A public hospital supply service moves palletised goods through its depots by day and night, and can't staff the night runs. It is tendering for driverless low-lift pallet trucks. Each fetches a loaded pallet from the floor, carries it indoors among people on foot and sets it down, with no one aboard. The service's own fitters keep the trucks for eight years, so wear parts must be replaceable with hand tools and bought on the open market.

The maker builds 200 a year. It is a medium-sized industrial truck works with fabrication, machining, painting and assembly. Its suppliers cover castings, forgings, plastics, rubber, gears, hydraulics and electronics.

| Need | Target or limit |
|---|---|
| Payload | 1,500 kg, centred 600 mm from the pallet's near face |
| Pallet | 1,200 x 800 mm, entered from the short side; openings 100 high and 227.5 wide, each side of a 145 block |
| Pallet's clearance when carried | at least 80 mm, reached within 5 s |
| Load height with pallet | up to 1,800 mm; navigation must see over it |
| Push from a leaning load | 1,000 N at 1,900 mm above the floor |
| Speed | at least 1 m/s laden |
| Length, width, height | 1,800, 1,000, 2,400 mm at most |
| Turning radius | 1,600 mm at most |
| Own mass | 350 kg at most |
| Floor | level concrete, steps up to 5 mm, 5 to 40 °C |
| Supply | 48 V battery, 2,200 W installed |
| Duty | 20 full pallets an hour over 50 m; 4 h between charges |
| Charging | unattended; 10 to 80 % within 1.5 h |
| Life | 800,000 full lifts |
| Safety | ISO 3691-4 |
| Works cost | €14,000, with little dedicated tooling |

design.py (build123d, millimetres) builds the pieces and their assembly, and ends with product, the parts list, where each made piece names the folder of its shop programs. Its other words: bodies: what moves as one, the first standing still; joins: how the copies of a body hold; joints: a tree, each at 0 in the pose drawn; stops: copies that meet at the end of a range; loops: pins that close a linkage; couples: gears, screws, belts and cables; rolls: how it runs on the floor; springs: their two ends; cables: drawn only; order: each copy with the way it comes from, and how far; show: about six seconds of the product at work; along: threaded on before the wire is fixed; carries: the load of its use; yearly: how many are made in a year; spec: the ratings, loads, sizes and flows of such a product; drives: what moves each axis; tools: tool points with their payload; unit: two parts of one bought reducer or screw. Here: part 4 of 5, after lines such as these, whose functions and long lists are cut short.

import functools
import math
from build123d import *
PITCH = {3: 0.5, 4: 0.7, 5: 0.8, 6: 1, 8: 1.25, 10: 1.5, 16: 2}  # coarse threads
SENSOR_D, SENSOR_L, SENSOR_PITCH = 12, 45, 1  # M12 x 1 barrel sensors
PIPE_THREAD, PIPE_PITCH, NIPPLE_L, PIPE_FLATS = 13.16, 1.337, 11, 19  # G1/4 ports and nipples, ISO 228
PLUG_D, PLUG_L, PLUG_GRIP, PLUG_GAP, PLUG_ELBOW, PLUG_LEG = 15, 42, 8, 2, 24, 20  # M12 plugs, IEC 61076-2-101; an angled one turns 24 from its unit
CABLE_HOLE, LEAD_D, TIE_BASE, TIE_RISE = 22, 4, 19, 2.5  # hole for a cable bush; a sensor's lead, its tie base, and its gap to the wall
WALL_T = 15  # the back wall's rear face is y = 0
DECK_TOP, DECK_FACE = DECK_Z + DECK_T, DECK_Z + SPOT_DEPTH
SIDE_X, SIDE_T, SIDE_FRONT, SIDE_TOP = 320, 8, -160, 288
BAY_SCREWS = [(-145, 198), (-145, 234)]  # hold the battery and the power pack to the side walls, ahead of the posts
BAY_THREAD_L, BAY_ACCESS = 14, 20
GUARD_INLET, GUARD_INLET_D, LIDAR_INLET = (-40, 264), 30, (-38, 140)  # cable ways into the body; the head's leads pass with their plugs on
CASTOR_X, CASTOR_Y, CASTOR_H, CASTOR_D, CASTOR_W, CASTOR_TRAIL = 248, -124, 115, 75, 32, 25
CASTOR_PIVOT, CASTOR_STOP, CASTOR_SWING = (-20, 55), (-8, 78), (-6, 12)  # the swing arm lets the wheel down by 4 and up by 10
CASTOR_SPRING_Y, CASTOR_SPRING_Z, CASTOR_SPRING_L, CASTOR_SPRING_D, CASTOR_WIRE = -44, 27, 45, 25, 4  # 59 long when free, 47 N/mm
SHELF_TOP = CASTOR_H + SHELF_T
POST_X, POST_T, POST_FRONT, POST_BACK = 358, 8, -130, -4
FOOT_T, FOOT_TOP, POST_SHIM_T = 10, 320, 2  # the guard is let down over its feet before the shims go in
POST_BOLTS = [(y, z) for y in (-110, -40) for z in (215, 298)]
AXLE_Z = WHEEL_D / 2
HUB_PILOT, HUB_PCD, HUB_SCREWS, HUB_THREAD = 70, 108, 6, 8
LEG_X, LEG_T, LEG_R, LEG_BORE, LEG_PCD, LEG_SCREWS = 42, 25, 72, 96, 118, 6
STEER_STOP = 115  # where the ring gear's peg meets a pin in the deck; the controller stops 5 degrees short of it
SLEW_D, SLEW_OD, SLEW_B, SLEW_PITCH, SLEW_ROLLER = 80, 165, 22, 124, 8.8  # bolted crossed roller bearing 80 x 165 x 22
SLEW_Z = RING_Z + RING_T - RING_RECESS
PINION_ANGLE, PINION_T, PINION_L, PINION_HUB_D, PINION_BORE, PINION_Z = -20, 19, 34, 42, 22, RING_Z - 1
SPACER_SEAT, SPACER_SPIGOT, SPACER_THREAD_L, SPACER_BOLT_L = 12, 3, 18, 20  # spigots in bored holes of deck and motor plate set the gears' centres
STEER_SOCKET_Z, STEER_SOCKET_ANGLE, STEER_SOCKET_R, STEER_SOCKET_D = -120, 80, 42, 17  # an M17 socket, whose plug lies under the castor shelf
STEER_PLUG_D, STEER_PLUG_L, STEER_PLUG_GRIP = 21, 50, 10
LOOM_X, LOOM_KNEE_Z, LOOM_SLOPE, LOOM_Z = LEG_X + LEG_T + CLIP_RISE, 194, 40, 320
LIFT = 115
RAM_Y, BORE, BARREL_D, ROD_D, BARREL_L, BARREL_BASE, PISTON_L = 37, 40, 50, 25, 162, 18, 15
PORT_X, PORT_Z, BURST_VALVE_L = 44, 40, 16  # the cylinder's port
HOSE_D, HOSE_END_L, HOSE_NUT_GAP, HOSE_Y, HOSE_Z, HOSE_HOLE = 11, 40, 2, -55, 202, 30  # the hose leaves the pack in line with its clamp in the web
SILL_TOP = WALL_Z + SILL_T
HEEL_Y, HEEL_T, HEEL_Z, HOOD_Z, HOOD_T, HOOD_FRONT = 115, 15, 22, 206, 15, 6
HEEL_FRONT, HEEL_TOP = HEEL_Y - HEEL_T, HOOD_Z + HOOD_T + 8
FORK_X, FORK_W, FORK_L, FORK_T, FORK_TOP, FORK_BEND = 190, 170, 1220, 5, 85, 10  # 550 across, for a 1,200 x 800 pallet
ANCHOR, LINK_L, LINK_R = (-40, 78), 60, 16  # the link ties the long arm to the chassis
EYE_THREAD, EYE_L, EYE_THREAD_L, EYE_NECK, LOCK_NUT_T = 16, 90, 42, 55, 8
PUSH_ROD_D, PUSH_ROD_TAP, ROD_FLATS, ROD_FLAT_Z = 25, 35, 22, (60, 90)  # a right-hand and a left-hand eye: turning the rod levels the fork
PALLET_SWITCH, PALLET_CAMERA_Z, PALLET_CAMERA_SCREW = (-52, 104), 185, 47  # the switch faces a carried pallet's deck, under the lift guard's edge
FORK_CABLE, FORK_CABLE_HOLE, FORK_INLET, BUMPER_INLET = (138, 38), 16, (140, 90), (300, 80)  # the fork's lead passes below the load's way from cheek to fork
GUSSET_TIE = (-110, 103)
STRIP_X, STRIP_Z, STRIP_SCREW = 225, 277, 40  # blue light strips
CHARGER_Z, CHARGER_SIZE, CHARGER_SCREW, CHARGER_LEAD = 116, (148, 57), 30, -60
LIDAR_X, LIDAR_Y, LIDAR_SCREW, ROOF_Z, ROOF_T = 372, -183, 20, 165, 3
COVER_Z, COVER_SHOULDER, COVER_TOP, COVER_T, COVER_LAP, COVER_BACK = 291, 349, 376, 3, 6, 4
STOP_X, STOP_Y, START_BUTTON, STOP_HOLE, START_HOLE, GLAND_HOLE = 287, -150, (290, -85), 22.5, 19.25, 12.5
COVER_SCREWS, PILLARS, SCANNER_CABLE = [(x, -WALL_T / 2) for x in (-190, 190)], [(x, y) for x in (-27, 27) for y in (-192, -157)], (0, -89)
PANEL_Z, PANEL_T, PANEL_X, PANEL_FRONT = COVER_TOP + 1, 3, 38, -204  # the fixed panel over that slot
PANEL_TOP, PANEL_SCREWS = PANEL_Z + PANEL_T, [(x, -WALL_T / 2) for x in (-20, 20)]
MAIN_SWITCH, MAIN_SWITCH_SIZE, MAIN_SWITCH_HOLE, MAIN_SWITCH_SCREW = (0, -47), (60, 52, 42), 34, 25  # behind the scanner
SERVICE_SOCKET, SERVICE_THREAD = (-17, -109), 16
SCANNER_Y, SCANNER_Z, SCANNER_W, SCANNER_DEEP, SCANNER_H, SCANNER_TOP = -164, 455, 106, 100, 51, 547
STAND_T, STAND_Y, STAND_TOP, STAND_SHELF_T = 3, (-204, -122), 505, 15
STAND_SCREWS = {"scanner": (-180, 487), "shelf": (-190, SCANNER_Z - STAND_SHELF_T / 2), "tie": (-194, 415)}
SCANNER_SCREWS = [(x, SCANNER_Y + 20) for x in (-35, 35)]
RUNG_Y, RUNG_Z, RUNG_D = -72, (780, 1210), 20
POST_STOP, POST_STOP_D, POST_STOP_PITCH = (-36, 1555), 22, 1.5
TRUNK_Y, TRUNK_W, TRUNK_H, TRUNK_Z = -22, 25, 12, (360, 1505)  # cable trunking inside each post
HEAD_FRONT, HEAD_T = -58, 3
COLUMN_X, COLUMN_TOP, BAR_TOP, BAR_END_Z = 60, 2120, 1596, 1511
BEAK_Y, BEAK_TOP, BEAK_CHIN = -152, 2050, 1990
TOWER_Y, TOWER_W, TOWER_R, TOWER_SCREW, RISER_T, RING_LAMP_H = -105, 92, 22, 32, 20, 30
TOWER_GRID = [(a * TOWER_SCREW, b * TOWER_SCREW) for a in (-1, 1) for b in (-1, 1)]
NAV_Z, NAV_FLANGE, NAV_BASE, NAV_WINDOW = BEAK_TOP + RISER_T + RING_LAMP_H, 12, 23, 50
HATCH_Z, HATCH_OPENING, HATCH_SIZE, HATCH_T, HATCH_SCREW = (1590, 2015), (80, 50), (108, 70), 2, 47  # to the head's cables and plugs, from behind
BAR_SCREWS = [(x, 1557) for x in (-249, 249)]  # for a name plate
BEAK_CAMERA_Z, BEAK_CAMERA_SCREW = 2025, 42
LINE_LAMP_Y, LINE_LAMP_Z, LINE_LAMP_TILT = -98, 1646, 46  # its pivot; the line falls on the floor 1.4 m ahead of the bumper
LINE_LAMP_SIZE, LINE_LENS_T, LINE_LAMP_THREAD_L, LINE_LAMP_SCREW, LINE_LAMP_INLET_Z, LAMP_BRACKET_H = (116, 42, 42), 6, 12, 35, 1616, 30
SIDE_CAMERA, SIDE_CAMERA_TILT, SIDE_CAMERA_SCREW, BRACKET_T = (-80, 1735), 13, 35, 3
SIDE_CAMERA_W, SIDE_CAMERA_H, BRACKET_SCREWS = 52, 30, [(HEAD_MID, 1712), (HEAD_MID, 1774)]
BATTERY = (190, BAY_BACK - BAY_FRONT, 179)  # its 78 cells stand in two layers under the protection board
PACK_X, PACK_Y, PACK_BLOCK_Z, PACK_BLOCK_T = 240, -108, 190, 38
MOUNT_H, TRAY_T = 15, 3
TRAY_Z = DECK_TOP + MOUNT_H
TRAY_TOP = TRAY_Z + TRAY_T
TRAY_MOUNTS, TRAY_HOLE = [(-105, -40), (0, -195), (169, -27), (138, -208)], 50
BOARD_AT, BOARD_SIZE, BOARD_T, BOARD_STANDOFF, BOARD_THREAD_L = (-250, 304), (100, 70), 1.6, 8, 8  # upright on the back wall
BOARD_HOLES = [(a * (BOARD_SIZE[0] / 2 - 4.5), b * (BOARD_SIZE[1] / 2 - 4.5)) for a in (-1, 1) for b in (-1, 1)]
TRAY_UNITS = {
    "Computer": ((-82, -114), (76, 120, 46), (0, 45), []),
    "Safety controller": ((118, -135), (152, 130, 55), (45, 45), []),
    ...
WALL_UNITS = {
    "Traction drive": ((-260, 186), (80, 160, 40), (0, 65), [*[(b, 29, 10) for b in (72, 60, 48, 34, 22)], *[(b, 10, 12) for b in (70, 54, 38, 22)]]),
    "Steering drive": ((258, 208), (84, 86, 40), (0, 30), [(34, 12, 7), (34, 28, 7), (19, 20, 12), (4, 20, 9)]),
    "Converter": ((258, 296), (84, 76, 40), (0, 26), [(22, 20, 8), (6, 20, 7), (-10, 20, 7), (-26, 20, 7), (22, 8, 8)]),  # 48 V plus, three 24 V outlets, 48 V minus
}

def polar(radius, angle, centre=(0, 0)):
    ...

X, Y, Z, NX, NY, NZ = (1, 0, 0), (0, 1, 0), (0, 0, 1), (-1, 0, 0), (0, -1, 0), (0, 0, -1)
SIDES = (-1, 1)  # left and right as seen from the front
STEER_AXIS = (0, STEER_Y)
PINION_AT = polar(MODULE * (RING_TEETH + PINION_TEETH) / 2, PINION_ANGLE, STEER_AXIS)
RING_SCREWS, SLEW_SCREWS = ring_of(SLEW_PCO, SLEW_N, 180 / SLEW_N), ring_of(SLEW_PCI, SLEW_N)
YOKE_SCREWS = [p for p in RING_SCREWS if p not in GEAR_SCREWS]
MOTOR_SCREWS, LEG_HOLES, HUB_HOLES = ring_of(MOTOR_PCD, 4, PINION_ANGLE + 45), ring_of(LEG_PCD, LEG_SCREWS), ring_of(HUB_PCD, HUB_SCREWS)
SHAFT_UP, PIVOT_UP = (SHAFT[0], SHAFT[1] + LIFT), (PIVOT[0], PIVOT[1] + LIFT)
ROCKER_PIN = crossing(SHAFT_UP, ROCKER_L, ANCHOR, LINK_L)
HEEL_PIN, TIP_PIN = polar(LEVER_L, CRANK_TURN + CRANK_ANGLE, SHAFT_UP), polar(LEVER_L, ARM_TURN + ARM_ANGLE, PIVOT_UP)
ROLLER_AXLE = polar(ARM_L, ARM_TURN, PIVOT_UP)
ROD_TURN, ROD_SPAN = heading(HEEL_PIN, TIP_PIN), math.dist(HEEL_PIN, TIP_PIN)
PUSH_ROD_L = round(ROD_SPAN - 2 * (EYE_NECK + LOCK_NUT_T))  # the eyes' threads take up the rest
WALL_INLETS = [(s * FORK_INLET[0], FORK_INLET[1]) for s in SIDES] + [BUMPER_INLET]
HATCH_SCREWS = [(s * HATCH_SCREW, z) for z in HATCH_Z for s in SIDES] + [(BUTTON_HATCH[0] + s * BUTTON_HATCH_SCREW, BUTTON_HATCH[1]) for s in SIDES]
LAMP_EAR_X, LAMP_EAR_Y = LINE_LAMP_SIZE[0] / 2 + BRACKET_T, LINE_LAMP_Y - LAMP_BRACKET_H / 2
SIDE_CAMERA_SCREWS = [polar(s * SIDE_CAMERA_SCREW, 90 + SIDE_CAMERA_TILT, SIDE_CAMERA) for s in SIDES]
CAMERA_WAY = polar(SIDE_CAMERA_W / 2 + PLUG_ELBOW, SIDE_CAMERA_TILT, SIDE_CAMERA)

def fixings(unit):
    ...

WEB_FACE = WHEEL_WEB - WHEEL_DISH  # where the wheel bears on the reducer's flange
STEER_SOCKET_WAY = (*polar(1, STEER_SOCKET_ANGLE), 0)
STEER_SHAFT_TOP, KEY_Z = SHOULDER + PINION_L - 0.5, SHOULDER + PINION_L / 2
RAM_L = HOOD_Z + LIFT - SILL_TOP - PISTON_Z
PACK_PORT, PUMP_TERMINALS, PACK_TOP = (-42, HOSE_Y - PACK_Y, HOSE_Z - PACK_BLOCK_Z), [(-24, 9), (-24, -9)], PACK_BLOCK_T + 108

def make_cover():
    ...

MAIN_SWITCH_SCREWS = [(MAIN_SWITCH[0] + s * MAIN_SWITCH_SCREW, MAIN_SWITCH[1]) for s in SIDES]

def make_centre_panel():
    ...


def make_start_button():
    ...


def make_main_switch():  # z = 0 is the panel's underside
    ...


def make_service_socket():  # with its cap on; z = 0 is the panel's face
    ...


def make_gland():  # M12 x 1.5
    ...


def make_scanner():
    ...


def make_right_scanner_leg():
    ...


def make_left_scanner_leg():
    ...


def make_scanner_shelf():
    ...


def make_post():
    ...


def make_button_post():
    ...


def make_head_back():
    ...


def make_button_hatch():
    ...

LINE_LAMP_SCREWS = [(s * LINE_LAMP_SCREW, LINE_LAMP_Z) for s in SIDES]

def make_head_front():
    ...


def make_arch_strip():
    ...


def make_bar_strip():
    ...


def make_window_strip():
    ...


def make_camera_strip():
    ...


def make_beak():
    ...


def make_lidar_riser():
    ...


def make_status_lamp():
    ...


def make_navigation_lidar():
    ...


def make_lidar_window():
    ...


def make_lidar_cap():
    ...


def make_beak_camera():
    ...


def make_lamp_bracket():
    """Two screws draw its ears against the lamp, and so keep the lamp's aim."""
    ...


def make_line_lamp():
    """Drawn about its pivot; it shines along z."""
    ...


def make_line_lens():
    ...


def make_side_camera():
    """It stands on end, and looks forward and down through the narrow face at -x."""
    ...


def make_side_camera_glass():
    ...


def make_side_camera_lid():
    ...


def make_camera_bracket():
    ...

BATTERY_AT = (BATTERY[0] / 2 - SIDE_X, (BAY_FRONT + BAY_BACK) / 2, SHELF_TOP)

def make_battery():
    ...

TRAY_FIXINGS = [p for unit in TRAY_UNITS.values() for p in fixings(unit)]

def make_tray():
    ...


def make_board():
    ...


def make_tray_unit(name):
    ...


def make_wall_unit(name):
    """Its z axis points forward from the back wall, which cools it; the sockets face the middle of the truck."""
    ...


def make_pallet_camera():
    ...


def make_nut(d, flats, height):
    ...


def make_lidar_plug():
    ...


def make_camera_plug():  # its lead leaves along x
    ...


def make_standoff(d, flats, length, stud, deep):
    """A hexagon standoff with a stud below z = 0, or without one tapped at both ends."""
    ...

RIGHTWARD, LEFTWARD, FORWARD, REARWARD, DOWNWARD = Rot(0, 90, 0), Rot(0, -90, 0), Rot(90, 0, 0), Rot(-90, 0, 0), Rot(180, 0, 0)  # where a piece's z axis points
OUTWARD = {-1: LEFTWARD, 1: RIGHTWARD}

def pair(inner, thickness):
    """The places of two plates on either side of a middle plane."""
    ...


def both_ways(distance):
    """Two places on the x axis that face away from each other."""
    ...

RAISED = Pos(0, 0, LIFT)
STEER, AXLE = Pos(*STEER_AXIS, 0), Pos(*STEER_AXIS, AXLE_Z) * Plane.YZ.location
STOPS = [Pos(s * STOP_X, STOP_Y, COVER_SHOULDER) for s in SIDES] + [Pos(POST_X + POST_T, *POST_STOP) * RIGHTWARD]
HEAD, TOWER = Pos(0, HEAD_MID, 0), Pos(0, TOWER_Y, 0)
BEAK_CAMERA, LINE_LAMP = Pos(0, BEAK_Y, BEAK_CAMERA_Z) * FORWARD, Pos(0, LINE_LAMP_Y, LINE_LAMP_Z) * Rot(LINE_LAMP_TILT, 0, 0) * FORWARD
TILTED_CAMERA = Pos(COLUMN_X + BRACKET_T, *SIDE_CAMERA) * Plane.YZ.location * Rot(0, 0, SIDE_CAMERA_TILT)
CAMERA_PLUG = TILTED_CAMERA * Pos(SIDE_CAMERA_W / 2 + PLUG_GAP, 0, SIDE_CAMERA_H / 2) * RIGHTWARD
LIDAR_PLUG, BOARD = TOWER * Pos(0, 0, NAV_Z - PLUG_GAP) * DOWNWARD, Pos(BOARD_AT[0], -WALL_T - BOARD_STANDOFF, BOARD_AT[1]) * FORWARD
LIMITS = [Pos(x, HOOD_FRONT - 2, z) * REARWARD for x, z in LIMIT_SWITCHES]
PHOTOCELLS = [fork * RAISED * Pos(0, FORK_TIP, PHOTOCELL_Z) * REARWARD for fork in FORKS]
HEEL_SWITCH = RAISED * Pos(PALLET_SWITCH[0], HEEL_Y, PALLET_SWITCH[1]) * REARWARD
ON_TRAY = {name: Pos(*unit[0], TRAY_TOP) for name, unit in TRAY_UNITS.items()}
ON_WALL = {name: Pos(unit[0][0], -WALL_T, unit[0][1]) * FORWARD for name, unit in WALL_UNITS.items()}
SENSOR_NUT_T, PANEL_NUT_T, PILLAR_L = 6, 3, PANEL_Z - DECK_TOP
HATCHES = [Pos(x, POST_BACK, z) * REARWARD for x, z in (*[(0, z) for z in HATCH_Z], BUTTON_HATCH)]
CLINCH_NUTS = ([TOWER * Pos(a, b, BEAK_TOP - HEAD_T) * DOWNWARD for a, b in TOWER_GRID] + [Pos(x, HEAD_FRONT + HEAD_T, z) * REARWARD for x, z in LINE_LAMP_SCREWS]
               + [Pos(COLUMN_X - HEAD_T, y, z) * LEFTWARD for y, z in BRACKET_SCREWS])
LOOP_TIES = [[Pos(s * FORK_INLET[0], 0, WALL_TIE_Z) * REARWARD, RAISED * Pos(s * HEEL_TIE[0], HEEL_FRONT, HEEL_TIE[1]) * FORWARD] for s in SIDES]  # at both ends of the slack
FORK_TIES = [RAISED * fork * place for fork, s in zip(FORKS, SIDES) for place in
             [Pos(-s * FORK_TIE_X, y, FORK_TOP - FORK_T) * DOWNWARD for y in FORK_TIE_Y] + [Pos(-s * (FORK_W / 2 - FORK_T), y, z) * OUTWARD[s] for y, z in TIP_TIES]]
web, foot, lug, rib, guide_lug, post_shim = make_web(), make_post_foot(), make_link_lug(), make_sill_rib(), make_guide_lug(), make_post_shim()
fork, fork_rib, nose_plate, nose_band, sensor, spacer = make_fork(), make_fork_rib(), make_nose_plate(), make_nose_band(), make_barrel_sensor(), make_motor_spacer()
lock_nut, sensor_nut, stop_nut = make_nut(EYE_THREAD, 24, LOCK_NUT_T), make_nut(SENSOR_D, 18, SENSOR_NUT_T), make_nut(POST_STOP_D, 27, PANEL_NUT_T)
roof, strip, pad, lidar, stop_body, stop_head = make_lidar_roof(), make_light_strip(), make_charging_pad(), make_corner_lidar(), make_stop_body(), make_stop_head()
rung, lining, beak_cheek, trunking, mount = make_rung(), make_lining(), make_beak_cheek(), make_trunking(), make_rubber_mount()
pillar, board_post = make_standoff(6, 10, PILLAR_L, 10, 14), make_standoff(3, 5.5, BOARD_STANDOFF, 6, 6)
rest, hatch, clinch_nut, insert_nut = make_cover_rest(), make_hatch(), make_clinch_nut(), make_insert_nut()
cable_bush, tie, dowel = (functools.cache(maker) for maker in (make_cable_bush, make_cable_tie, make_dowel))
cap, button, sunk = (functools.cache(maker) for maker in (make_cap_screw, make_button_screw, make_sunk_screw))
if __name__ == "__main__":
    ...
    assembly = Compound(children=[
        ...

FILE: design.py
        Pos(0, 0, 0) * make_cover(),  # Cover-1
        *[Pos(x, y, COVER_TOP) * button(5, 12) for x, y in COVER_SCREWS],  # Cover screw
        *[Pos(x, y, DECK_TOP) * pillar for x, y in PILLARS],  # Cover pillar
        *[place * stop_body for place in STOPS],  # Stop button body
        *[place * stop_head for place in STOPS],  # Stop button head
        *[place * Pos(0, 0, -COVER_T - PANEL_NUT_T) * stop_nut for place in STOPS[:2]],  # Stop button nut
        Pos(*START_BUTTON, COVER_SHOULDER) * make_start_button(),  # Start button-1
        Pos(*START_BUTTON, COVER_SHOULDER - COVER_T - PANEL_NUT_T) * make_nut(19, 22, PANEL_NUT_T),  # Start button nut-1
        Pos(0, 0, PANEL_Z) * make_centre_panel(),  # Centre panel-1
        *[Pos(x, y, PANEL_TOP) * button(5, 12) for x, y in PANEL_SCREWS],  # Panel screw

        Pos(*MAIN_SWITCH, PANEL_Z) * make_main_switch(),  # Main switch-1
        *[Pos(x, y, PANEL_TOP) * button(4, 10) for x, y in MAIN_SWITCH_SCREWS],  # Main switch screw
        Pos(*SERVICE_SOCKET, PANEL_TOP) * make_service_socket(),  # Service socket-1
        Pos(*SERVICE_SOCKET, PANEL_Z - PANEL_NUT_T) * make_nut(SERVICE_THREAD, 19, PANEL_NUT_T),  # Service socket nut-1
        Pos(*SCANNER_CABLE, PANEL_TOP) * make_gland(),  # Gland-1
        Pos(*SCANNER_CABLE, PANEL_Z - PANEL_NUT_T) * make_nut(12, 15, PANEL_NUT_T),  # Gland nut-1
        Pos(0, 0, 0) * make_left_scanner_leg(),  # Left scanner leg-1
        Pos(0, 0, 0) * make_right_scanner_leg(),  # Right scanner leg-1
        *[Pos(x, y, PANEL_TOP + STAND_T) * button(6, 16) for x, y in PILLARS],  # Pillar screw
        Pos(0, 0, SCANNER_Z - STAND_SHELF_T) * make_scanner_shelf(),  # Scanner shelf-1
        Pos(-SCANNER_W / 2, *STAND_SCREWS["tie"]) * RIGHTWARD * make_standoff(5, 8, SCANNER_W, 0, 12),  # Stand tie-1
        Pos(0, SCANNER_Y, SCANNER_Z) * make_scanner(),  # Safety scanner-1
        *[Pos(x, y, SCANNER_Z - STAND_SHELF_T) * DOWNWARD * cap(5, 25) for x, y in SCANNER_SCREWS],  # Scanner screw
        *[Pos(0, y, z) * place * button(5, 10) for place in both_ways(SCANNER_W / 2 + STAND_T) for y, z in STAND_SCREWS.values()],  # Stand screw

        Pos(-POST_X - POST_T, 0, 0) * make_post(),  # Post-1
        Pos(POST_X, 0, 0) * make_button_post(),  # Button post-1
        *[place * post_shim for place in pair(POST_X - POST_SHIM_T, POST_SHIM_T)],  # Post shim
        *[Pos(0, y, z) * place * button(10, 20) for place in both_ways(POST_X + POST_T) for y, z in POST_BOLTS],  # Post screw
        *[Pos(-POST_X, RUNG_Y, z) * RIGHTWARD * rung for z in RUNG_Z],  # Rung
        *[Pos(s * (POST_X - TRUNK_H / 2), TRUNK_Y, TRUNK_Z[0]) * trunking for s in SIDES],  # Trunking
        Pos(0, POST_BACK, 0) * make_head_back(),  # Head back-1
        Pos(0, HEAD_FRONT + HEAD_T, 0) * make_head_front(),  # Head front-1
        *[place * hatch for place in HATCHES[:2]],  # Hatch
        HATCHES[2] * make_button_hatch(),  # Button hatch-1
        *[Pos(x, POST_BACK + HATCH_T, z) * REARWARD * button(3, 6) for x, z in HATCH_SCREWS],  # Hatch screw
        *[Pos(x, HEAD_FRONT, z) * FORWARD * button(4, 6) for x, z in BAR_SCREWS],  # Crossbar screw
        *[place * clinch_nut for place in CLINCH_NUTS],  # Clinch nut
        HEAD * make_arch_strip(),  # Arch strip-1
        HEAD * make_bar_strip(),  # Bar strip-1
        HEAD * Rot(0, 0, 180) * make_window_strip(),  # Window strip-1
        HEAD * make_camera_strip(),  # Camera strip-1
        *[HEAD * Rot(0, 0, turn) * lining for turn in (180, 0)],  # Lining
        Pos(0, 0, 0) * make_beak(),  # Beak-1
        *[place * beak_cheek for place in pair(COLUMN_X - HEAD_T, HEAD_T)],  # Beak cheek
        TOWER * Pos(0, 0, BEAK_TOP) * make_lidar_riser(),  # Lidar riser-1
        TOWER * Pos(0, 0, BEAK_TOP + RISER_T) * make_status_lamp(),  # Status lamp-1
        TOWER * Pos(0, 0, NAV_Z) * make_navigation_lidar(),  # Navigation lidar-1
        TOWER * Pos(0, 0, NAV_Z + NAV_BASE) * make_lidar_window(),  # Lidar window-1
        TOWER * Pos(0, 0, NAV_Z + NAV_BASE + NAV_WINDOW) * make_lidar_cap(),  # Lidar cap-1
        LIDAR_PLUG * make_lidar_plug(),  # Lidar plug-1
        *[TOWER * Pos(a, b, NAV_Z + NAV_FLANGE) * cap(4, 70) for a, b in TOWER_GRID],  # Tower screw
        BEAK_CAMERA * make_beak_camera(),  # Beak camera-1
        *[BEAK_CAMERA * Pos(s * BEAK_CAMERA_SCREW, 0, 3) * cap(3, 8) for s in SIDES],  # Beak camera screw
        Pos(0, HEAD_FRONT, LINE_LAMP_INLET_Z) * FORWARD * cable_bush(SIDE_T),  # Lamp bush-1
        Pos(0, 0, LINE_LAMP_Z) * make_lamp_bracket(),  # Lamp bracket-1
        *[Pos(x, HEAD_FRONT - BRACKET_T, z) * FORWARD * button(4, 10) for x, z in LINE_LAMP_SCREWS],  # Lamp bracket screw
        LINE_LAMP * make_line_lamp(),  # Line lamp-1
        LINE_LAMP * Pos(0, 0, LINE_LAMP_SIZE[2] / 2) * make_line_lens(),  # Line lens-1
        *[LINE_LAMP * place * button(6, 12) for place in both_ways(LAMP_EAR_X)],  # Line lamp screw
        Pos(COLUMN_X, 0, 0) * make_camera_bracket(),  # Camera bracket-1
        *[Pos(COLUMN_X + BRACKET_T, y, z) * RIGHTWARD * button(4, 10) for y, z in BRACKET_SCREWS],  # Bracket screw
        TILTED_CAMERA * make_side_camera(),  # Side camera-1
        TILTED_CAMERA * Pos(-SIDE_CAMERA_W / 2, 0, SIDE_CAMERA_H / 2) * LEFTWARD * make_side_camera_glass(),  # Side camera glass-1
        TILTED_CAMERA * Pos(0, 0, SIDE_CAMERA_H) * make_side_camera_lid(),  # Side camera lid-1
        CAMERA_PLUG * make_camera_plug(),  # Camera plug-1
        Pos(COLUMN_X, *CAMERA_WAY) * RIGHTWARD * cable_bush(SIDE_T),  # Camera bush-1
        *[Pos(COLUMN_X, y, z) * LEFTWARD * button(4, 10) for y, z in SIDE_CAMERA_SCREWS],  # Side camera screw

        Pos(*BATTERY_AT) * make_battery(),  # Battery-1
        *[Pos(x, y, DECK_TOP) * mount for x, y in TRAY_MOUNTS],  # Tray mount
        Pos(0, 0, TRAY_Z) * make_tray(),  # Tray-1
        *[Pos(x, y, TRAY_TOP) * insert_nut for x, y in TRAY_MOUNTS],  # Tray nut
        STEER * Pos(0, 0, TRAY_TOP) * cable_bush(SIDE_T, TRAY_HOLE),  # Tray bush-1
        ON_TRAY["Computer"] * make_tray_unit("Computer"),  # Computer-1
        ON_TRAY["Safety controller"] * make_tray_unit("Safety controller"),  # Safety controller-1
        ON_TRAY["Contactor"] * make_tray_unit("Contactor"),  # Contactor-1
        ON_TRAY["Precharge unit"] * make_tray_unit("Precharge unit"),  # Precharge unit-1
        ON_TRAY["Terminal block"] * make_tray_unit("Terminal block"),  # Terminal block-1
        ON_TRAY["Fuse holder"] * make_tray_unit("Fuse holder"),  # Fuse holder-1
        *[Pos(x, y, TRAY_Z) * DOWNWARD * button(4, 10) for x, y in TRAY_FIXINGS],  # Tray unit screw
        *[BOARD * Pos(a, b, -BOARD_STANDOFF) * board_post for a, b in BOARD_HOLES],  # Board standoff
        BOARD * make_board(),  # Board-1
        *[BOARD * Pos(a, b, BOARD_T) * cap(3, 6) for a, b in BOARD_HOLES],  # Board screw
        ON_WALL["Traction drive"] * make_wall_unit("Traction drive"),  # Traction drive-1
        ON_WALL["Steering drive"] * make_wall_unit("Steering drive"),  # Steering drive-1
        ON_WALL["Converter"] * make_wall_unit("Converter"),  # Converter-1
        *[Pos(x, 0, z) * REARWARD * button(5, 25) for unit in WALL_UNITS.values() for x, z in fixings(unit)],  # Wall unit screw
        *[place * sensor for place in LIMITS],  # Limit switch
        *[place * sensor for place in PHOTOCELLS],  # Photocell
        HEEL_SWITCH * sensor,  # Pallet switch-1
        *[place * Pos(0, 0, -wall - SENSOR_NUT_T) * sensor_nut for place, wall in zip([*LIMITS, *PHOTOCELLS, HEEL_SWITCH], [HOOD_FRONT - 2 + WALL_T] * 2 + [FORK_T] * 2 + [HEEL_T])],  # Sensor nut
        RAISED * Pos(0, HEEL_FRONT, PALLET_CAMERA_Z) * REARWARD * make_pallet_camera(),  # Pallet camera-1
        *[RAISED * Pos(s * PALLET_CAMERA_SCREW, HEEL_Y, PALLET_CAMERA_Z) * REARWARD * sunk(4, 20) for s in SIDES],  # Pallet camera screw
        *[Pos(x, 0, z) * REARWARD * cable_bush(WALL_T) for x, z in WALL_INLETS],  # Back wall bush
        *[Pos(s * SIDE_X, *LIDAR_INLET) * OUTWARD[-s] * cable_bush(SIDE_T) for s in SIDES],  # Side wall bush
        *[Pos(s * SIDE_X, *GUARD_INLET) * OUTWARD[-s] * cable_bush(SIDE_T, GUARD_INLET_D) for s in SIDES],  # Guard inlet bush
        *[RAISED * Pos(s * FORK_CABLE[0], HEEL_Y, FORK_CABLE[1]) * REARWARD * cable_bush(HEEL_T, FORK_CABLE_HOLE) for s in SIDES],  # Heel bush
        *[place * tie(3) for place in LOOP_TIES[0]],  # Bundle tie
        RAISED * Pos(GUSSET_TIE[0], HEEL_FRONT, GUSSET_TIE[1]) * FORWARD * Rot(0, 0, 90) * tie(2),  # Gusset tie-1
        *[place * tie(1) for place in LOOP_TIES[1] + FORK_TIES],  # Cable tie
    ])


# ---------------------------------------------------------------- the product
def made(material, finish, *names, **more):
    return {name: {"folder": name.lower().replace(" ", "_").replace("-", "_"), "material": material, "finish": finish, **more} for name in names}


def bought(name, grams, finish="black plastic", material="ABS", threads=(), **more):
    return {"bought": name, "grams": grams, "finish": finish, "material": material, **({"threads": list(threads)} if threads else {}), **more}


def standard(name, *pieces, **more):
    return {piece: {"bought": name, **more} for piece in pieces}


def thread(d, start, way, length, male=False, pitch=None):
    return {"male": male, "d": d, "pitch": pitch or PITCH[d], "from": list(start), "to": [p + w * length for p, w in zip(start, way)]}


def left_hand(right_hand):
    return {**right_hand, "left": True}


def tapped(d, points, z, way, depth):
    return [thread(d, (a, b, z), way, depth) for a, b in points]


def pipe_thread(start, way, length, male=False):
    return thread(PIPE_THREAD, start, way, length, male, PIPE_PITCH)


def plug_thread(start, way, male=False):
    return thread(SENSOR_D, start, way, PLUG_GRIP, male, SENSOR_PITCH)


def astride(distance):
    return [(s * distance, 0) for s in SIDES]


def copies(name, *numbers):
    return [f"{name}-{k}" for k in numbers]


def first(name, count):
    return copies(name, *range(1, count + 1))


def of_side(side, name, count=1):
    """The copies on the left (0) or right (1) of a piece that has so many on each."""
    return copies(name, *range(side * count + 1, (side + 1) * count + 1))


def ones(*names):
    return [f"{name}-1" for name in names]


SLATE, ORANGE, BLUE, GREEN = "#2f3542 paint", "#e8553c plastic", "#3050ff plastic", "#1f9a68 plastic"
S355, STEEL, ALLOY = "structural steel S355", "mild steel S235", "aluminium 6061-T6"
WHEEL_DRIVE = "wheel drive with two-stage planetary reducer 27.43:1, 250 N m, 10 kN wheel load, 48 V 1 kW servo motor, 24 V 6 N m spring brake and safety encoder"
DRIVE_WHEEL = "drive wheel 210 x 75, polyurethane on cast iron, 1000 kg"
SLEWING = "bolted crossed roller bearing 80 x 165 x 22, static 50.9 kN"
STEERING = "servo gear motor 48 V 200 W with planetary reducer 100:1 of size 90, 100 N m, 3 kN radial, and multi-turn absolute safety encoder"
CYLINDER = "single-acting hydraulic cylinder 40/25 x 116, 180 bar"
CASTOR = "sprung swivel castor 75 x 32 with swing arm, polyurethane, 250 kg, top plate 100 x 85"  # each takes 350 N, and 13 N more a mm: the rest lies on the drive wheel
LOAD_ROLLER = "pallet-truck load roller 80 x 93, polyurethane on steel, 700 kg, with two 6204 bearings and spacer tube for a 20 axle"
CHARGING, STOP = "charging contact block 60 V 40 A", "emergency stop button 22 mm, low 40 mm head, twist release, 2 NC"
NAVIGATION, LINE, DEPTH = "navigation lidar 360 degrees, 40 m, 24 V 8 W, Ethernet", "blue line warning lamp 24 V 10 W", "time-of-flight obstacle camera 108 x 78 degrees, 24 V 5 W, Ethernet"
P_CLIP = "P-clip 16 mm, band 12 wide, rubber-lined steel, M5"
SENSOR_THREAD = [thread(SENSOR_D, (0, 0, 0), NZ, SENSOR_L - 8, True, SENSOR_PITCH)]


def boxed(name, label, grams, finish, material):
    d, depth, unit = (4, 8, TRAY_UNITS[name]) if name in TRAY_UNITS else (5, 12, WALL_UNITS[name])
    return {name: bought(label, grams, finish, material, tapped(d, [(s * unit[2][0], s * unit[2][1]) for s in SIDES], 0, Z, depth))}


PIECES = {
    **made(S355, SLATE, "Base plate", "Back wall", "Web", "Deck", "Left side wall", "Right side wall", "Left castor shelf", "Right castor shelf", "Post foot", "Link lug", "Sill", "Sill rib", "Guide lug", "Cover rest"),
    **made(S355, SLATE, "Heel plate", "Lift plate", "Guide tube", "Guide web", "Heel gusset", "Pallet stop", "Cheek", "Hood side", "Fork", "Fork rib", "Pivot boss", "Nose plate", "Nose band", "Yoke leg", "Yoke top", "Motor plate"),
    **made(S355, SLATE, "Crank hub", "Crank plate", "Link", "Arm tube", "Arm plate", "Arm lever", "Post", "Button post", "Left ledge", "Right ledge", "Lidar roof"),
    **made(STEEL, SLATE, "Rung"),
    **made("steel DC01", SLATE, "Shell", "Gear guard", "Lift guard", "Lift guard lid", "Hatch", "Button hatch", "Lamp bracket", "Head back", "Head front", "Arch strip", "Bar strip", "Window strip", "Camera strip", "Lining", "Beak", "Beak cheek"),
    **made("steel DC01", "zinc steel", "Post shim"),
    **made("ABS", ORANGE, "Cover"),
    **made("PA12", "black plastic", "Loom duct"),
    **made("steel DC01", ORANGE.replace("plastic", "paint"), "Centre panel"),
    **made("stainless steel 304", "stainless steel", "Left scanner leg", "Right scanner leg", "Camera bracket"),
    **made(ALLOY, "aluminium", "Scanner shelf", "Lidar riser"),
    **made("aluminium 5052-H32", "aluminium", "Tray"),
    **made("steel C45", "blackened steel", "Bearing seat"),
    **made("hardened shaft steel", "chrome", "Guide bar"),
    **made("alloy steel 42CrMo4", "blackened steel", "Ring gear", "Pinion", "Cross shaft", "Anchor pin", "Clevis pin", "Pivot pin", "Roller axle"),
    **made(STEEL, "zinc steel", "Motor spacer", "Side spacer"),
    **made("steel C45", "zinc steel", "Rod eye", threads=[thread(EYE_THREAD, (0, 0, EYE_L), NZ, EYE_THREAD_L, True)]),
    **made("steel C45", "zinc steel", "Left-hand rod eye", threads=[left_hand(thread(EYE_THREAD, (0, 0, EYE_L), NZ, EYE_THREAD_L, True))]),
    **made(S355, "zinc steel", "Push rod", threads=[thread(EYE_THREAD, (0, 0, 0), Z, PUSH_ROD_TAP), left_hand(thread(EYE_THREAD, (0, 0, PUSH_ROD_L), NZ, PUSH_ROD_TAP))]),
    **made("FR4", "green plastic", "Board"),

    "Traction motor": bought(WHEEL_DRIVE, 3900, "black paint", "steel", tapped(8, LEG_HOLES, LEG_X, NZ, 14)),
    "Traction rotor": bought(WHEEL_DRIVE, 1000, "steel", "steel"),
    "Traction brake": bought(WHEEL_DRIVE, 900, "zinc steel", "steel"),
    "Traction encoder": bought(WHEEL_DRIVE, 80),
    "Reducer case": bought(WHEEL_DRIVE, 1400, "steel", "steel"),
    "Reducer output": bought(WHEEL_DRIVE, 4200, "steel", "steel", tapped(HUB_THREAD, HUB_HOLES, WEB_FACE, Z, 12)),
    "Wheel hub": bought(DRIVE_WHEEL, 4400, "dark grey paint", "cast iron"),
    "Tyre": bought(DRIVE_WHEEL, 1150, "#a8502a plastic", "polyurethane"),
    "Slewing outer ring": bought(SLEWING, 1479, "steel", "bearing steel"),
    "Slewing inner ring": bought(SLEWING, 1121, "steel", "bearing steel", tapped(5, SLEW_SCREWS, 0, Z, SLEW_B)),
    "Steering motor": bought(STEERING, 3100, "black paint", "steel",
                             [*tapped(6, MOTOR_SCREWS, 0, NZ, 14), thread(STEER_SOCKET_D, (*polar(STEER_SOCKET_R, STEER_SOCKET_ANGLE), STEER_SOCKET_Z), [-c for c in STEER_SOCKET_WAY], STEER_PLUG_GRIP, True, 1)]),
    "Steering plug": bought("straight M17 hybrid plug for motor and encoder, 14 A", 60, "nickel", "zinc", [thread(STEER_SOCKET_D, (0, 0, 0), Z, STEER_PLUG_GRIP, False, 1)]),
    "Steering shaft": bought(STEERING, 330, "steel", "steel", [thread(8, (0, 0, STEER_SHAFT_TOP), NZ, 20)]),
    "Cylinder barrel": bought(CYLINDER, 1400, "black paint", "steel", [thread(10, (0, 0, 0), Z, 14), pipe_thread((PORT_X, 0, PORT_Z), NZ, NIPPLE_L + 3)]),
    "Burst valve": bought("hose burst valve G1/4, 350 bar, shuts at 6 l/min", 55, "zinc steel", "steel", [pipe_thread((0, 0, 0), NZ, NIPPLE_L, True), pipe_thread((0, 0, BURST_VALVE_L), Z, NIPPLE_L, True)]),
    "Hose end": bought('crimped hose end 3/16" with G1/4 swivel nut', 45, "zinc steel", "steel", [pipe_thread((0, 0, 0), Z, NIPPLE_L - HOSE_NUT_GAP)]),
    "Hose clamp": bought("slit rubber clamping bush for an 11 hose, hole 30, wall 10", 12, "black rubber", "rubber NBR"),
    "Cylinder ram": bought(CYLINDER, 650, "chrome", "steel", [thread(10, (0, 0, RAM_L), NZ, 20)]),
    "Power pack": bought("hydraulic power pack 48 V 800 W, 2.3 l/min, with start relay, check valve, 180 bar relief valve and 24 V lowering valve with flow limiter and hand release", 6500, "dark grey paint", "aluminium",
                         [*[thread(8, (SIDE_X - PACK_X, y - PACK_Y, z - PACK_BLOCK_Z), NX, BAY_THREAD_L) for y, z in BAY_SCREWS], pipe_thread(PACK_PORT, NX, NIPPLE_L, True)]),
    "Castor plate": bought(CASTOR, 540, "zinc steel", "steel"),
    "Castor fork": bought(CASTOR, 480, "zinc steel", "steel"),
    "Castor arm": bought(CASTOR, 290, "zinc steel", "steel"),
    "Castor spring": bought(CASTOR, 45, "zinc steel", "spring steel"),
    "Castor wheel": bought(CASTOR, 420, "#a8502a plastic", "polyurethane"),
    "Roller core": bought(LOAD_ROLLER, 900, "zinc steel", "steel"),
    "Roller tread": bought(LOAD_ROLLER, 260, "#a8502a plastic", "polyurethane"),
    "Bearing spacer": bought(LOAD_ROLLER, 145, "zinc steel", "steel"),
    "Bearing inner ring": bought(LOAD_ROLLER, 30, "steel", "bearing steel"),
    "Bearing outer ring": bought(LOAD_ROLLER, 76, "steel", "bearing steel"),
    "Bumper edge": bought("pressure-sensitive safety edge 30 x 26, two channels, made to length", 750, "black rubber", "rubber EPDM"),

    "Battery": bought("lithium-ion NMC battery 48 V 30 Ah, 13S6P of 21700 cells in a steel case, 80 A peak, with handle, protection board, thermistor, fused outlets and charging relay", 8000, "dark grey paint", "steel",
                      [thread(8, (-BATTERY[0] / 2, y - BATTERY_AT[1], z - SHELF_TOP), X, BAY_THREAD_L) for y, z in BAY_SCREWS]),
    **boxed("Computer", "fanless navigation computer 24 V 20 W with Wi-Fi, CAN, USB and a powered Ethernet switch", 550, "black paint", "aluminium"),
    **boxed("Safety controller", "vehicle safety controller 24 V 8 W, 16 two-channel inputs, speed monitor, 8 safe outputs of 2 A, CAN to Ethernet gateway", 950, "yellow paint", "aluminium"),
    **boxed("Contactor", "main contactor 48 V 100 A with mirror contact, coil 24 V 4 W", 220, "black plastic", "PA6"),
    **boxed("Precharge unit", "precharge unit 48 V: 47 ohm 10 W resistor and relay, coil 24 V", 45, "black plastic", "PA6"),
    **boxed("Terminal block", "two-pole distribution block 125 A with branch fuses", 140, "grey plastic", "PA6"),
    **boxed("Fuse holder", "bolt-down fuse 58 V 80 A in its holder", 70, "black plastic", "PA6"),
    **boxed("Traction drive", "servo drive 48 V 30 A, 80 A peak, 24 V logic supply, CAN, safe stop 1, safe torque off, brake terminal, encoder output", 750, "black paint", "aluminium"),
    **boxed("Steering drive", "servo drive 48 V 8 A, 24 A peak, 24 V logic supply, CAN, safe torque off, safe position", 380, "black paint", "aluminium"),
    **boxed("Converter", "isolated converter 48 V to 24 V 200 W", 400, "aluminium", "aluminium"),
    "Main switch": bought("lockable two-pole battery main switch 60 V, 100 A and 10 A", 210, "red plastic", "PA6", tapped(4, astride(MAIN_SWITCH_SCREW), 0, NZ, 10)),
    "Service socket": bought("panel socket M16, 8 poles, 24 V 4 A, with screw cap", 22, "nickel", "brass", [thread(SERVICE_THREAD, (0, 0, 0), NZ, 10, True, 1.5)]),
    "Service socket nut": bought("thin panel nut M16x1.5, hexagon 19, 3 thick, brass", 2.8, "nickel", "brass", [thread(SERVICE_THREAD, (0, 0, 0), Z, PANEL_NUT_T, False, 1.5)]),
    "Charging block": bought(CHARGING, 110, GREEN, "PA6", tapped(4, astride(CHARGER_SCREW), 0, Z, 7)),
    "Charging pad": bought(CHARGING, 60, "nickel", "copper"),
    "Light strip": bought("blue marker lamp 24 V 2 W", 25, BLUE, "PC", tapped(4, astride(STRIP_SCREW), 0, Z, 7)),
    "Corner lidar": bought("safety lidar 270 degrees, 2 m field, two safe outputs, 24 V 3 W", 170, threads=tapped(4, astride(LIDAR_SCREW), 0, Z, 9)),
    "Safety scanner": bought("safety laser scanner 275 degrees, 3 m field, 24 V 4 W", 670, "black paint", "aluminium",
                             [*[thread(5, (s * SCANNER_W / 2, STAND_SCREWS["scanner"][0] - SCANNER_Y, STAND_SCREWS["scanner"][1] - SCANNER_Z), (-s, 0, 0), 10) for s in SIDES],
                              *tapped(5, [(x, y - SCANNER_Y) for x, y in SCANNER_SCREWS], 0, Z, 12)]),
    "Stop button body": bought(STOP, 30, material="PA6", threads=[thread(POST_STOP_D, (0, 0, 0), NZ, 13, True, POST_STOP_PITCH)]),
    "Stop button head": bought(STOP, 14, "red plastic", "PA6"),
    "Stop button nut": bought("thin panel nut M22x1.5, hexagon 27, 3 thick, brass", 7, "nickel", "brass", [thread(POST_STOP_D, (0, 0, 0), Z, PANEL_NUT_T, False, POST_STOP_PITCH)]),
    "Start button": bought("stainless push button 19 mm, 1 NO, 24 V", 22, "stainless steel", "stainless steel", [thread(19, (0, 0, 0), NZ, 14, True, 1)]),
    "Start button nut": bought("thin panel nut M19x1, hexagon 22, 3 thick, brass", 3.8, "nickel", "brass", [thread(19, (0, 0, 0), Z, PANEL_NUT_T, False, 1)]),
    "Status lamp": bought("ring status lamp with sounder 24 V 3 W, steel sleeves in its screw holes", 160, GREEN, "PC"),
    "Navigation lidar": bought(NAVIGATION, 320, "black paint", "aluminium", [plug_thread((0, 0, -PLUG_GAP), NZ, True)]),
    "Lidar plug": bought("straight M12 plug, 8 poles, moulded onto its Ethernet lead", 14, threads=[plug_thread((0, 0, 0), Z)]),
    "Camera plug": bought("angled M12 plug, 8 poles, moulded onto its Ethernet lead", 14, threads=[plug_thread((0, 0, 0), Z)]),
    "Lidar window": bought(NAVIGATION, 130, "#d01838 plastic", "PC"),
    "Lidar cap": bought(NAVIGATION, 30),
    "Beak camera": bought("stereo depth camera 5 V 3 W, USB", 75, "aluminium", "aluminium"),
    "Line lamp": bought(LINE, 320, "black paint", "aluminium", [thread(6, (s * LINE_LAMP_SIZE[0] / 2, 0, 0), (-s, 0, 0), LINE_LAMP_THREAD_L) for s in SIDES]),
    "Line lens": bought(LINE, 28, BLUE, "PC"),
    "Side camera": bought(DEPTH, 260, "black paint", "aluminium", [*tapped(4, [(0, s * SIDE_CAMERA_SCREW) for s in SIDES], 0, Z, 9), plug_thread((SIDE_CAMERA_W / 2 + PLUG_GAP, 0, SIDE_CAMERA_H / 2), X, True)]),
    "Side camera glass": bought(DEPTH, 3, material="PC"),
    "Side camera lid": bought(DEPTH, 7, "white plastic", "PC"),
    "Pallet camera": bought("pallet-finding depth camera 5 V 3 W, USB", 110, "aluminium", "aluminium", tapped(4, astride(PALLET_CAMERA_SCREW), 0, NZ, 9)),
    "Limit switch": bought("inductive proximity switch M12 x 1, 4 mm, 24 V", 25, "nickel", "brass", SENSOR_THREAD),
    "Photocell": bought("self-testing diffuse photocell M12 x 1, 300 mm, two outputs, 24 V", 25, "nickel", "brass", SENSOR_THREAD),
    "Pallet switch": bought("diffuse photocell M12 x 1, 50 mm, 24 V", 25, "nickel", "brass", SENSOR_THREAD),
    "Trunking": bought("self-adhesive cable trunking 25 x 12, cut to length", 115, "#2f3542 plastic", "PVC"),  # its snap-on lid is drawn in one with it
    **{name: bought(f"nylon cable bush, hole {hole}, bore {hole - 2}, {wall} long", grams, material="PA6") for name, hole, wall, grams in (
        ("Back wall bush", CABLE_HOLE, WALL_T, 1.5), ("Side wall bush", CABLE_HOLE, SIDE_T, 1), ("Lamp bush", CABLE_HOLE, SIDE_T, 1), ("Camera bush", CABLE_HOLE, SIDE_T, 1),
        ("Heel bush", FORK_CABLE_HOLE, HEEL_T, 1), ("Guard inlet bush", GUARD_INLET_D, SIDE_T, 1.3), ("Tray bush", TRAY_HOLE, SIDE_T, 2.2))},
    "Loom clip": bought(P_CLIP, 6.8, "zinc steel", "zinc steel"),
    "Loom clip liner": bought(P_CLIP, 1.7, "black rubber", "rubber", flexible=True),
    **dict.fromkeys(("Bundle tie", "Cable tie", "Gusset tie", "Shell tie"), bought("cable tie 3.6 wide on a self-adhesive base 19 x 19", 1.2, material="PA6")),  # tie and base are drawn as one
    **standard("GLAND M12", "Gland", finish="black plastic"),
    "Gland nut": bought("thin panel nut M12x1.5, hexagon 15, 3 thick, brass", 2, "nickel", "brass", [thread(12, (0, 0, 0), Z, PANEL_NUT_T, False, 1.5)]),

    "Guide bush": bought("wrapped composite bush 30 x 34 x 30", 45, "steel", "mild steel strip with sintered bronze and PTFE lining"),
    "Pin bush": bought("wrapped composite bush 16 x 18 x 20", 8, "steel", "mild steel strip with sintered bronze and PTFE lining"),
    "Arm bush": bought("wrapped composite bush 20 x 23 x 25", 19, "steel", "mild steel strip with sintered bronze and PTFE lining"),
    "Shaft bush": bought("flanged composite bush 25 x 28 x 11.5, flange 35", 14.7, "steel", "mild steel strip with sintered bronze and PTFE lining"),
    "Guide pin": bought("spring pin ISO 8752, 5 x 50", 4.6, "blackened steel", "spring steel"),
    "Boss pin": bought("spring pin ISO 8752, 5 x 30", 2.7, "blackened steel", "spring steel"),

    "Crank pin": bought("spring pin ISO 8752, 8 x 40", 8.9, "blackened steel", "spring steel"),
    "Pin clip": bought("shaft circlip DIN 471 16 x 1, groove 15.2 x 1.1", 0.8, "blackened steel", "spring steel", flexible=True),
    "Axle clip": bought("shaft circlip DIN 471 20 x 1.2, groove 19 x 1.3", 1.3, "blackened steel", "spring steel", flexible=True),
    "Left-hand lock nut": bought("thin nut M16 left-hand, hexagon 24, 8 thick, zinc steel", 18, "zinc steel", "steel", [left_hand(thread(EYE_THREAD, (0, 0, 0), Z, LOCK_NUT_T))]),
    "Key": bought("square-ended parallel key DIN6885 B 6 x 6 x 32, steel C45", 9, "steel", "steel C45"),
    "Spacer screw": bought("hex flange bolt M8 x 20, class 8.8, zinc plated, DIN 6921", 17.1, "zinc steel", "steel, class 8.8", [thread(8, (0, 0, -2.5), NZ, SPACER_BOLT_L - 2.5, True)]),
    "Pinion washer": bought("large or penny washer M8, 30 x 1.5, zinc steel", 7.7, "zinc steel", "mild steel"),
    "Tray mount": bought("rubber buffer mount 15 x 15 M4, two studs 10 mm", 8.2, "black rubber", "steel and rubber", [thread(4, (0, 0, 0), NZ, 10, True), thread(4, (0, 0, MOUNT_H), Z, 10, True)]),
    "Board standoff": bought("brass board standoff M3 x 8 with 6 mm stud", 1.7, "brass", "brass", [thread(3, (0, 0, 0), NZ, 6, True), thread(3, (0, 0, BOARD_STANDOFF), NZ, 6)]),
    "Cover pillar": bought("male-female hexagon standoff M6 x 94 + 10, 10 across flats, steel", 64, "zinc steel", "steel", [thread(6, (0, 0, 0), NZ, 10, True), thread(6, (0, 0, PILLAR_L), NZ, 14)]),
    "Stand tie": bought("hexagon standoff M5 x 106, female-female, 8 across flats, stainless steel", 42, "stainless steel", "stainless steel", [thread(5, (0, 0, 0), Z, 12), thread(5, (0, 0, SCANNER_W), NZ, 12)]),
    # Screws and nuts without an insert go in with medium thread locker, and so does the stop button in its tapped post.
    **standard("ISO4035 M16", "Lock nut"), **standard("ISO4035 M12x1", "Sensor nut"), **standard("ISO10511 M4", "Tray nut"), **standard("CLINCH M4", "Clinch nut"),
    **standard("ISO4762 M3x6", "Board screw"), **standard("ISO4762 M3x8", "Beak camera screw"),
    **standard("ISO2338 6x24", "Yoke dowel"), **standard("ISO2338 12x35", "Steering peg"), **standard("ISO2338 12x32", "Stop pin"), **standard("ISO4762 M4x70", "Tower screw"),
    **standard("ISO4762 M5x10", "Clip screw"), **standard("ISO4762 M5x12", "Keeper screw"), **standard("ISO4762 M5x25", "Scanner screw"), **standard("ISO4762 M5x30", "Slewing screw", "Gear screw"), **standard("ISO4762 M5x40", "Ring screw"),
    **standard("ISO4762 M6x20", "Steering motor screw"), **standard("ISO4762 M8x20", "Hub screw"), **standard("ISO4762 M8x35", "Leg screw"),
    **standard("ISO7380 M3x6", "Hatch screw"), **standard("ISO7380 M4x6", "Crossbar screw"), **standard("ISO7380 M4x8", "Strip screw", "Charger screw"),
    **standard("ISO7380 M4x10", "Lidar screw", "Side camera screw", "Bracket screw", "Tray unit screw", "Gear guard screw", "Lamp bracket screw", "Main switch screw", "Duct screw"),
    **standard("ISO7380 M5x10", "Stand screw"), **standard("ISO7380 M5x12", "Cover screw", "Panel screw", "Lift guard screw"), **standard("ISO7380 M5x25", "Wall unit screw"),
    **standard("ISO7380 M6x8", "Shell screw", finish="blackened steel"), **standard("ISO7380 M6x12", "Line lamp screw"), **standard("ISO7380 M6x16", "Pillar screw"), **standard("ISO7380 M10x20", "Post screw"),
    **standard("ISO10642 M4x20", "Pallet camera screw"), **standard("ISO10642 M8x20", "Bay screw"), **standard("ISO10642 M10x30", "Barrel screw"),
    **standard("ISO7380 M8x16", "Castor screw"), **standard("ISO7380 M8x20", "Pinion screw"), **standard("ISO7380 M10x30", "Ram screw"),
}

HANDS = ((0, "left"), (1, "right"))
BODIES = {
    "chassis": ones("Base plate"),
    "yoke": ones("Yoke leg", "Yoke top", "Ring gear", "Slewing outer ring", "Traction motor", "Traction brake", "Traction encoder", "Reducer case", "Steering peg", "Loom duct", "Loom clip", "Loom clip liner", "Clip screw")
    + first("Duct screw", 2) + first("Ring screw", len(YOKE_SCREWS)) + first("Gear screw", 2) + first("Yoke dowel", 2) + first("Leg screw", LEG_SCREWS),
    "wheel": ones("Reducer output", "Wheel hub", "Tyre") + first("Hub screw", HUB_SCREWS),
    "rotor": ones("Traction rotor"),
    "pinion": ones("Steering shaft", "Key", "Pinion", "Pinion washer", "Pinion screw"),
    "forks": ones("Heel plate", "Lift plate", "Cylinder ram", "Ram screw", "Pallet switch", "Pallet camera", "Pallet stop", "Gusset tie") + copies("Sensor nut", 3, 4, 5) + copies("Bundle tie", 2) + copies("Cable tie", *range(2, 13))
    + [c for name in ("Guide tube", "Guide web", "Heel gusset", "Hood side", "Fork", "Nose plate", "Nose band", "Pivot pin", "Boss pin", "Photocell", "Pallet camera screw", "Heel bush") for c in first(name, 2)]
    + [c for name in ("Guide bush", "Cheek", "Fork rib", "Pivot boss", "Shaft bush") for c in first(name, 4)],
    "cranks": ones("Cross shaft") + first("Crank hub", 2) + first("Crank pin", 2) + first("Crank plate", 4) + first("Clevis pin", 4) + first("Pin clip", 4),
}
for k, hand in HANDS:
    BODIES[f"{hand} castor"], BODIES[f"{hand} castor arm"], BODIES[f"{hand} castor wheel"] = of_side(k, "Castor fork") + of_side(k, "Castor spring"), of_side(k, "Castor arm"), of_side(k, "Castor wheel")
    BODIES[f"{hand} link"] = of_side(k, "Link") + copies("Pin bush", k + 1, k + 3)
    BODIES[f"{hand} rod"] = [f"{name}-{k + 1}" for name in ("Push rod", "Rod eye", "Left-hand rod eye", "Lock nut", "Left-hand lock nut")] + copies("Pin bush", k + 5, k + 7)
    BODIES[f"{hand} arm"] = (of_side(k, "Arm tube") + of_side(k, "Roller axle") + of_side(k, "Axle clip") + copies("Clevis pin", k + 5) + copies("Pin clip", k + 5) + of_side(k, "Bearing spacer")
                             + [c for name in ("Arm plate", "Arm lever", "Arm bush", "Side spacer", "Bearing inner ring") for c in of_side(k, name, 2)])
    BODIES[f"{hand} roller"] = of_side(k, "Roller core") + of_side(k, "Roller tread") + of_side(k, "Bearing outer ring", 2)


def joined(how, piece, *others):
    return [[other, piece, how] for other in others]


JOINS = [
    *joined("weld", "Base plate-1", "Back wall-1", "Left side wall-1", "Right side wall-1", *first("Web", 2), *first("Post foot", 2), *first("Link lug", 4)),
    *joined("weld", "Back wall-1", "Deck-1", "Sill-1", "Left side wall-1", "Right side wall-1", *first("Web", 2), *first("Post foot", 2), *first("Link lug", 4), *first("Sill rib", 2), *first("Guide lug", 2)),
    *joined("weld", "Deck-1", *first("Web", 2)), *joined("weld", "Sill-1", *first("Sill rib", 2)),
    *joined("weld", "Left castor shelf-1", "Web-1", "Left side wall-1"), *joined("weld", "Right castor shelf-1", "Web-2", "Right side wall-1"),
    *joined("weld", "Left side wall-1", "Cover rest-1"), *joined("weld", "Right side wall-1", "Cover rest-2"),
    *joined("weld", "Yoke top-1", "Yoke leg-1"),
    *joined("weld", "Heel plate-1", "Lift plate-1", *first("Fork", 2), *first("Fork rib", 4), *first("Guide web", 2), *first("Heel gusset", 2), *first("Cheek", 4), *first("Hood side", 2)),
    *joined("weld", "Pallet stop-1", "Heel plate-1", *first("Fork", 2)), *joined("weld", "Lift guard-1", "Lift guard lid-1"),
    *joined("weld", "Lift plate-1", *first("Guide tube", 2), *first("Guide web", 2), *first("Cheek", 4), *first("Hood side", 2)),
    *joined("weld", "Shell-1", "Left ledge-1", "Right ledge-1", *first("Lidar roof", 2)),
    *[join for post in ones("Post", "Button post") for join in joined("weld", post, "Head back-1", "Head front-1", *first("Rung", 2))],
    *[join for plate in ones("Head back", "Head front") for join in joined("weld", plate, *ones("Arch strip", "Bar strip", "Window strip", "Camera strip"), *first("Lining", 2))],
    *joined("weld", "Head front-1", "Beak-1", *first("Beak cheek", 2)), *joined("weld", "Beak-1", *first("Beak cheek", 2)),
    *joined("glue", "Base plate-1", "Bumper edge-1"), *joined("glue", "Post-1", "Trunking-1"), *joined("glue", "Button post-1", "Trunking-2"),
    *joined("glue", "Back wall-1", "Bundle tie-1", "Cable tie-1"), *joined("glue", "Heel plate-1", "Bundle tie-2", "Cable tie-2", "Gusset tie-1"),
    *joined("press", "Ring gear-1", "Steering peg-1", *first("Yoke dowel", 2)), *joined("press", "Deck-1", *first("Stop pin", 2)), *joined("glue", "Shell-1", *first("Shell tie", 2)),
    *joined("glue", "Fork-1", *copies("Cable tie", *range(3, 8))), *joined("glue", "Fork-2", *copies("Cable tie", *range(8, 13))),
    *joined("press", "Beak-1", *first("Clinch nut", 4)), *joined("press", "Head front-1", *copies("Clinch nut", 5, 6)), *joined("press", "Camera strip-1", *copies("Clinch nut", 7, 8)),
    # Cable bushes grip by ribs, and wrapped bushes and spring pins are sold oversize; all are drawn at the size of their hole
    *joined("press", "Back wall-1", *first("Back wall bush", 3)), *joined("press", "Heel plate-1", *first("Heel bush", 2)), *joined("press", "Head front-1", "Lamp bush-1"),
    *joined("press", "Left side wall-1", "Side wall bush-1", "Guard inlet bush-1"), *joined("press", "Right side wall-1", "Side wall bush-2", "Guard inlet bush-2"),
    *joined("press", "Camera strip-1", "Camera bush-1"), *joined("press", "Tray-1", "Tray bush-1"), *joined("press", "Web-2", "Hose clamp-1"),
    *joined("glue", "Charging block-1", *first("Charging pad", 2)), *[[f"Pin clip-{k}", f"Clevis pin-{k}", "snap"] for k in range(1, 7)],
    *[[f"Clevis pin-{2 * n + k}", f"{cheek}-{outboard}", "press"] for n, cheek in enumerate(("Crank plate", "Crank plate", "Arm lever")) for k, outboard in ((1, 1), (2, 4))],
]
for k, outboard in ((1, 1), (2, 4)):
    JOINS += [
        *joined("weld", f"Guide tube-{k}", f"Guide web-{k}", f"Heel gusset-{k}"), *joined("weld", f"Nose plate-{k}", f"Fork-{k}", f"Nose band-{k}"),
        *joined("weld", f"Fork-{k}", f"Nose band-{k}", *of_side(k - 1, "Fork rib", 2), *of_side(k - 1, "Pivot boss", 2)),
        *joined("press", f"Boss pin-{k}", f"Pivot boss-{outboard}", f"Pivot pin-{k}"), *joined("press", f"Arm plate-{outboard}", f"Roller axle-{k}"), *joined("snap", f"Roller axle-{k}", f"Axle clip-{k}"),
        *joined("weld", f"Crank hub-{k}", *of_side(k - 1, "Crank plate", 2)), *joined("weld", f"Arm tube-{k}", *of_side(k - 1, "Arm plate", 2), *of_side(k - 1, "Arm lever", 2)),
        *joined("press", f"Guide tube-{k}", *copies("Guide bush", k, k + 2)), *joined("press", f"Link-{k}", *copies("Pin bush", k, k + 2)), *joined("press", f"Arm tube-{k}", *of_side(k - 1, "Arm bush", 2)),
        *joined("press", f"Guide pin-{k}", f"Guide lug-{k}", f"Guide bar-{k}"), *joined("press", f"Crank pin-{k}", f"Crank hub-{k}", "Cross shaft-1"),
        *joined("press", f"Rod eye-{k}", f"Pin bush-{k + 4}"), *joined("press", f"Left-hand rod eye-{k}", f"Pin bush-{k + 6}"),
    ]
for k in (1, 2, 3, 4):
    JOINS += joined("press", f"Cheek-{k}", f"Shaft bush-{k}")


def hinge(name, on, moves, at, axis=X, **more):
    return {"name": name, "type": "hinge", "on": on, "moves": moves, "at": list(at), "axis": list(axis), **more}


JOINTS = [
    hinge("steering", "chassis", "yoke", (*STEER_AXIS, SLEW_Z + SLEW_B / 2), Z, range=[-STEER_STOP, STEER_STOP]),
    hinge("traction", "yoke", "wheel", (*STEER_AXIS, AXLE_Z)),
    hinge("traction rotor", "yoke", "rotor", (*STEER_AXIS, AXLE_Z)),
    hinge("steering pinion", "chassis", "pinion", (*PINION_AT, PINION_Z), Z),
    {"name": "lift", "type": "slide", "on": "chassis", "moves": "forks", "at": [0, RAM_Y, SILL_TOP + LIFT], "axis": list(Z), "range": [-LIFT, 0]},
    hinge("cross shaft", "forks", "cranks", (0, *SHAFT_UP)),
]
LOOPS, SPRINGS = [], []
END_STOPS = [{"joint": "lift", "at": -LIFT, "between": ["Guide tube-1", "Sill-1"]}, {"joint": "lift", "at": 0, "between": ["Cylinder ram-1", "Cylinder barrel-1"]}]
for (k, hand), s in zip(HANDS, SIDES):
    x = s * FORK_X
    JOINTS += [
        hinge(f"{hand} link", "cranks", f"{hand} link", (x, *ROCKER_PIN)), hinge(f"{hand} rod", "cranks", f"{hand} rod", (x, *HEEL_PIN)), hinge(f"{hand} arm", "forks", f"{hand} arm", (x, *PIVOT_UP)),
        hinge(f"{hand} roller", f"{hand} arm", f"{hand} roller", (x, *ROLLER_AXLE)),
        hinge(f"{hand} castor", "chassis", f"{hand} castor", (s * CASTOR_X, CASTOR_Y, CASTOR_H - 14), Z),
        hinge(f"{hand} castor arm", f"{hand} castor", f"{hand} castor arm", (s * CASTOR_X, CASTOR_Y + CASTOR_PIVOT[0], CASTOR_PIVOT[1]), range=list(CASTOR_SWING), holds_by="load"),
        hinge(f"{hand} castor wheel", f"{hand} castor arm", f"{hand} castor wheel", (s * CASTOR_X, CASTOR_Y + CASTOR_TRAIL, CASTOR_D / 2)),
    ]
    LOOPS += [{"between": [f"{hand} link", "chassis"], "at": [x, *ANCHOR], "axis": list(X)}, {"between": [f"{hand} rod", f"{hand} arm"], "at": [x, *TIP_PIN], "axis": list(X)}]
    END_STOPS += [{"joint": "steering", "at": s * STEER_STOP, "between": ["Steering peg-1", f"Stop pin-{k + 1}"]},
                 *[{"joint": f"{hand} castor arm", "at": end, "between": [f"Castor arm-{k + 1}", f"Castor fork-{k + 1}"]} for end in CASTOR_SWING]]
    seat = [s * CASTOR_X, CASTOR_Y + CASTOR_SPRING_Y]
    SPRINGS += [{"copy": f"Castor spring-{k + 1}", "from": [f"{hand} castor", [*seat, CASTOR_SPRING_Z]], "to": [f"{hand} castor arm", [*seat, CASTOR_SPRING_Z + CASTOR_SPRING_L]]}]


# ---------------------------------------------------------------- order of assembly
def put(pieces, way=None, travel=0):
    return {"put": [pieces] if isinstance(pieces, str) else pieces, **({"from": list(way), "travel": travel} if way else {})}


def led(pieces, *moves):
    """A step with several straight moves, from the place outward."""
    return {**put(pieces), "path": [list(move) for move in moves]}


def group(name, *steps):
    return {"group": name, "steps": list(steps)}


def from_both_sides(name, count, travel):
    return [put(of_side(k, name, count), (s, 0, 0), travel) for (k, _), s in zip(HANDS, SIDES)]


def clevis(number, side):
    return [put(f"Clevis pin-{number}", (side, 0, 0), 55), put(f"Pin clip-{number}", (-side, 0, 0), 8)]


def linkage_steps(k, hand, side):
    """Crank, rod and roller arm of one fork, which go into it from below as one. Turning the rod levels the fork afterwards."""
    n, rod_way = k + 1, (0, *polar(1, ROD_TURN))
    back, roller = [-c for c in rod_way], BODIES[f"{hand} roller"] + of_side(k, "Bearing spacer") + of_side(k, "Bearing inner ring", 2)
    plates, levers, bushes, cranks = (of_side(k, name, 2) for name in ("Arm plate", "Arm lever", "Arm bush", "Crank plate"))
    return [
        group(f"{hand} arm", put(f"Arm tube-{n}"), put(levers[0], NX, 90), put(levers[1], X, 90), put(plates[0], NX, 40), put(plates[1], X, 40), put(bushes[0], NX, 30), put(bushes[1], X, 30),
              put(roller, Y, 100), put(of_side(k, "Side spacer", 2), Y, 80), put(f"Roller axle-{n}", (side, 0, 0), 160), put(f"Axle clip-{n}", (-side, 0, 0), 8)),
        group(f"{hand} crank", put(f"Crank hub-{n}"), put(cranks[0], NX, 30), put(cranks[1], X, 30)),
        group(f"{hand} link", put(f"Link-{n}"), put(copies("Pin bush", n, n + 2), X, 25)),
        group(f"{hand} linkage", put(f"Push rod-{n}"), put(f"Lock nut-{n}", back, 20), put(f"Left-hand lock nut-{n}", rod_way, 20), put(f"Rod eye-{n}", back, 50), put(f"Left-hand rod eye-{n}", rod_way, 50),
              put(copies("Pin bush", n + 4, n + 6), X, 25), put(f"@{hand} crank", NY, 100), *clevis(n + 2, side), put(f"@{hand} link", NY, 80), *clevis(n, side), put(f"@{hand} arm", NZ, 100), *clevis(n + 4, side)),
    ]


OUT_OF_MESH = (*polar(5, PINION_ANGLE), 0)
DOWN_THE_DUCT = (math.cos(math.radians(LOOM_SLOPE)), 0, -math.sin(math.radians(LOOM_SLOPE)))
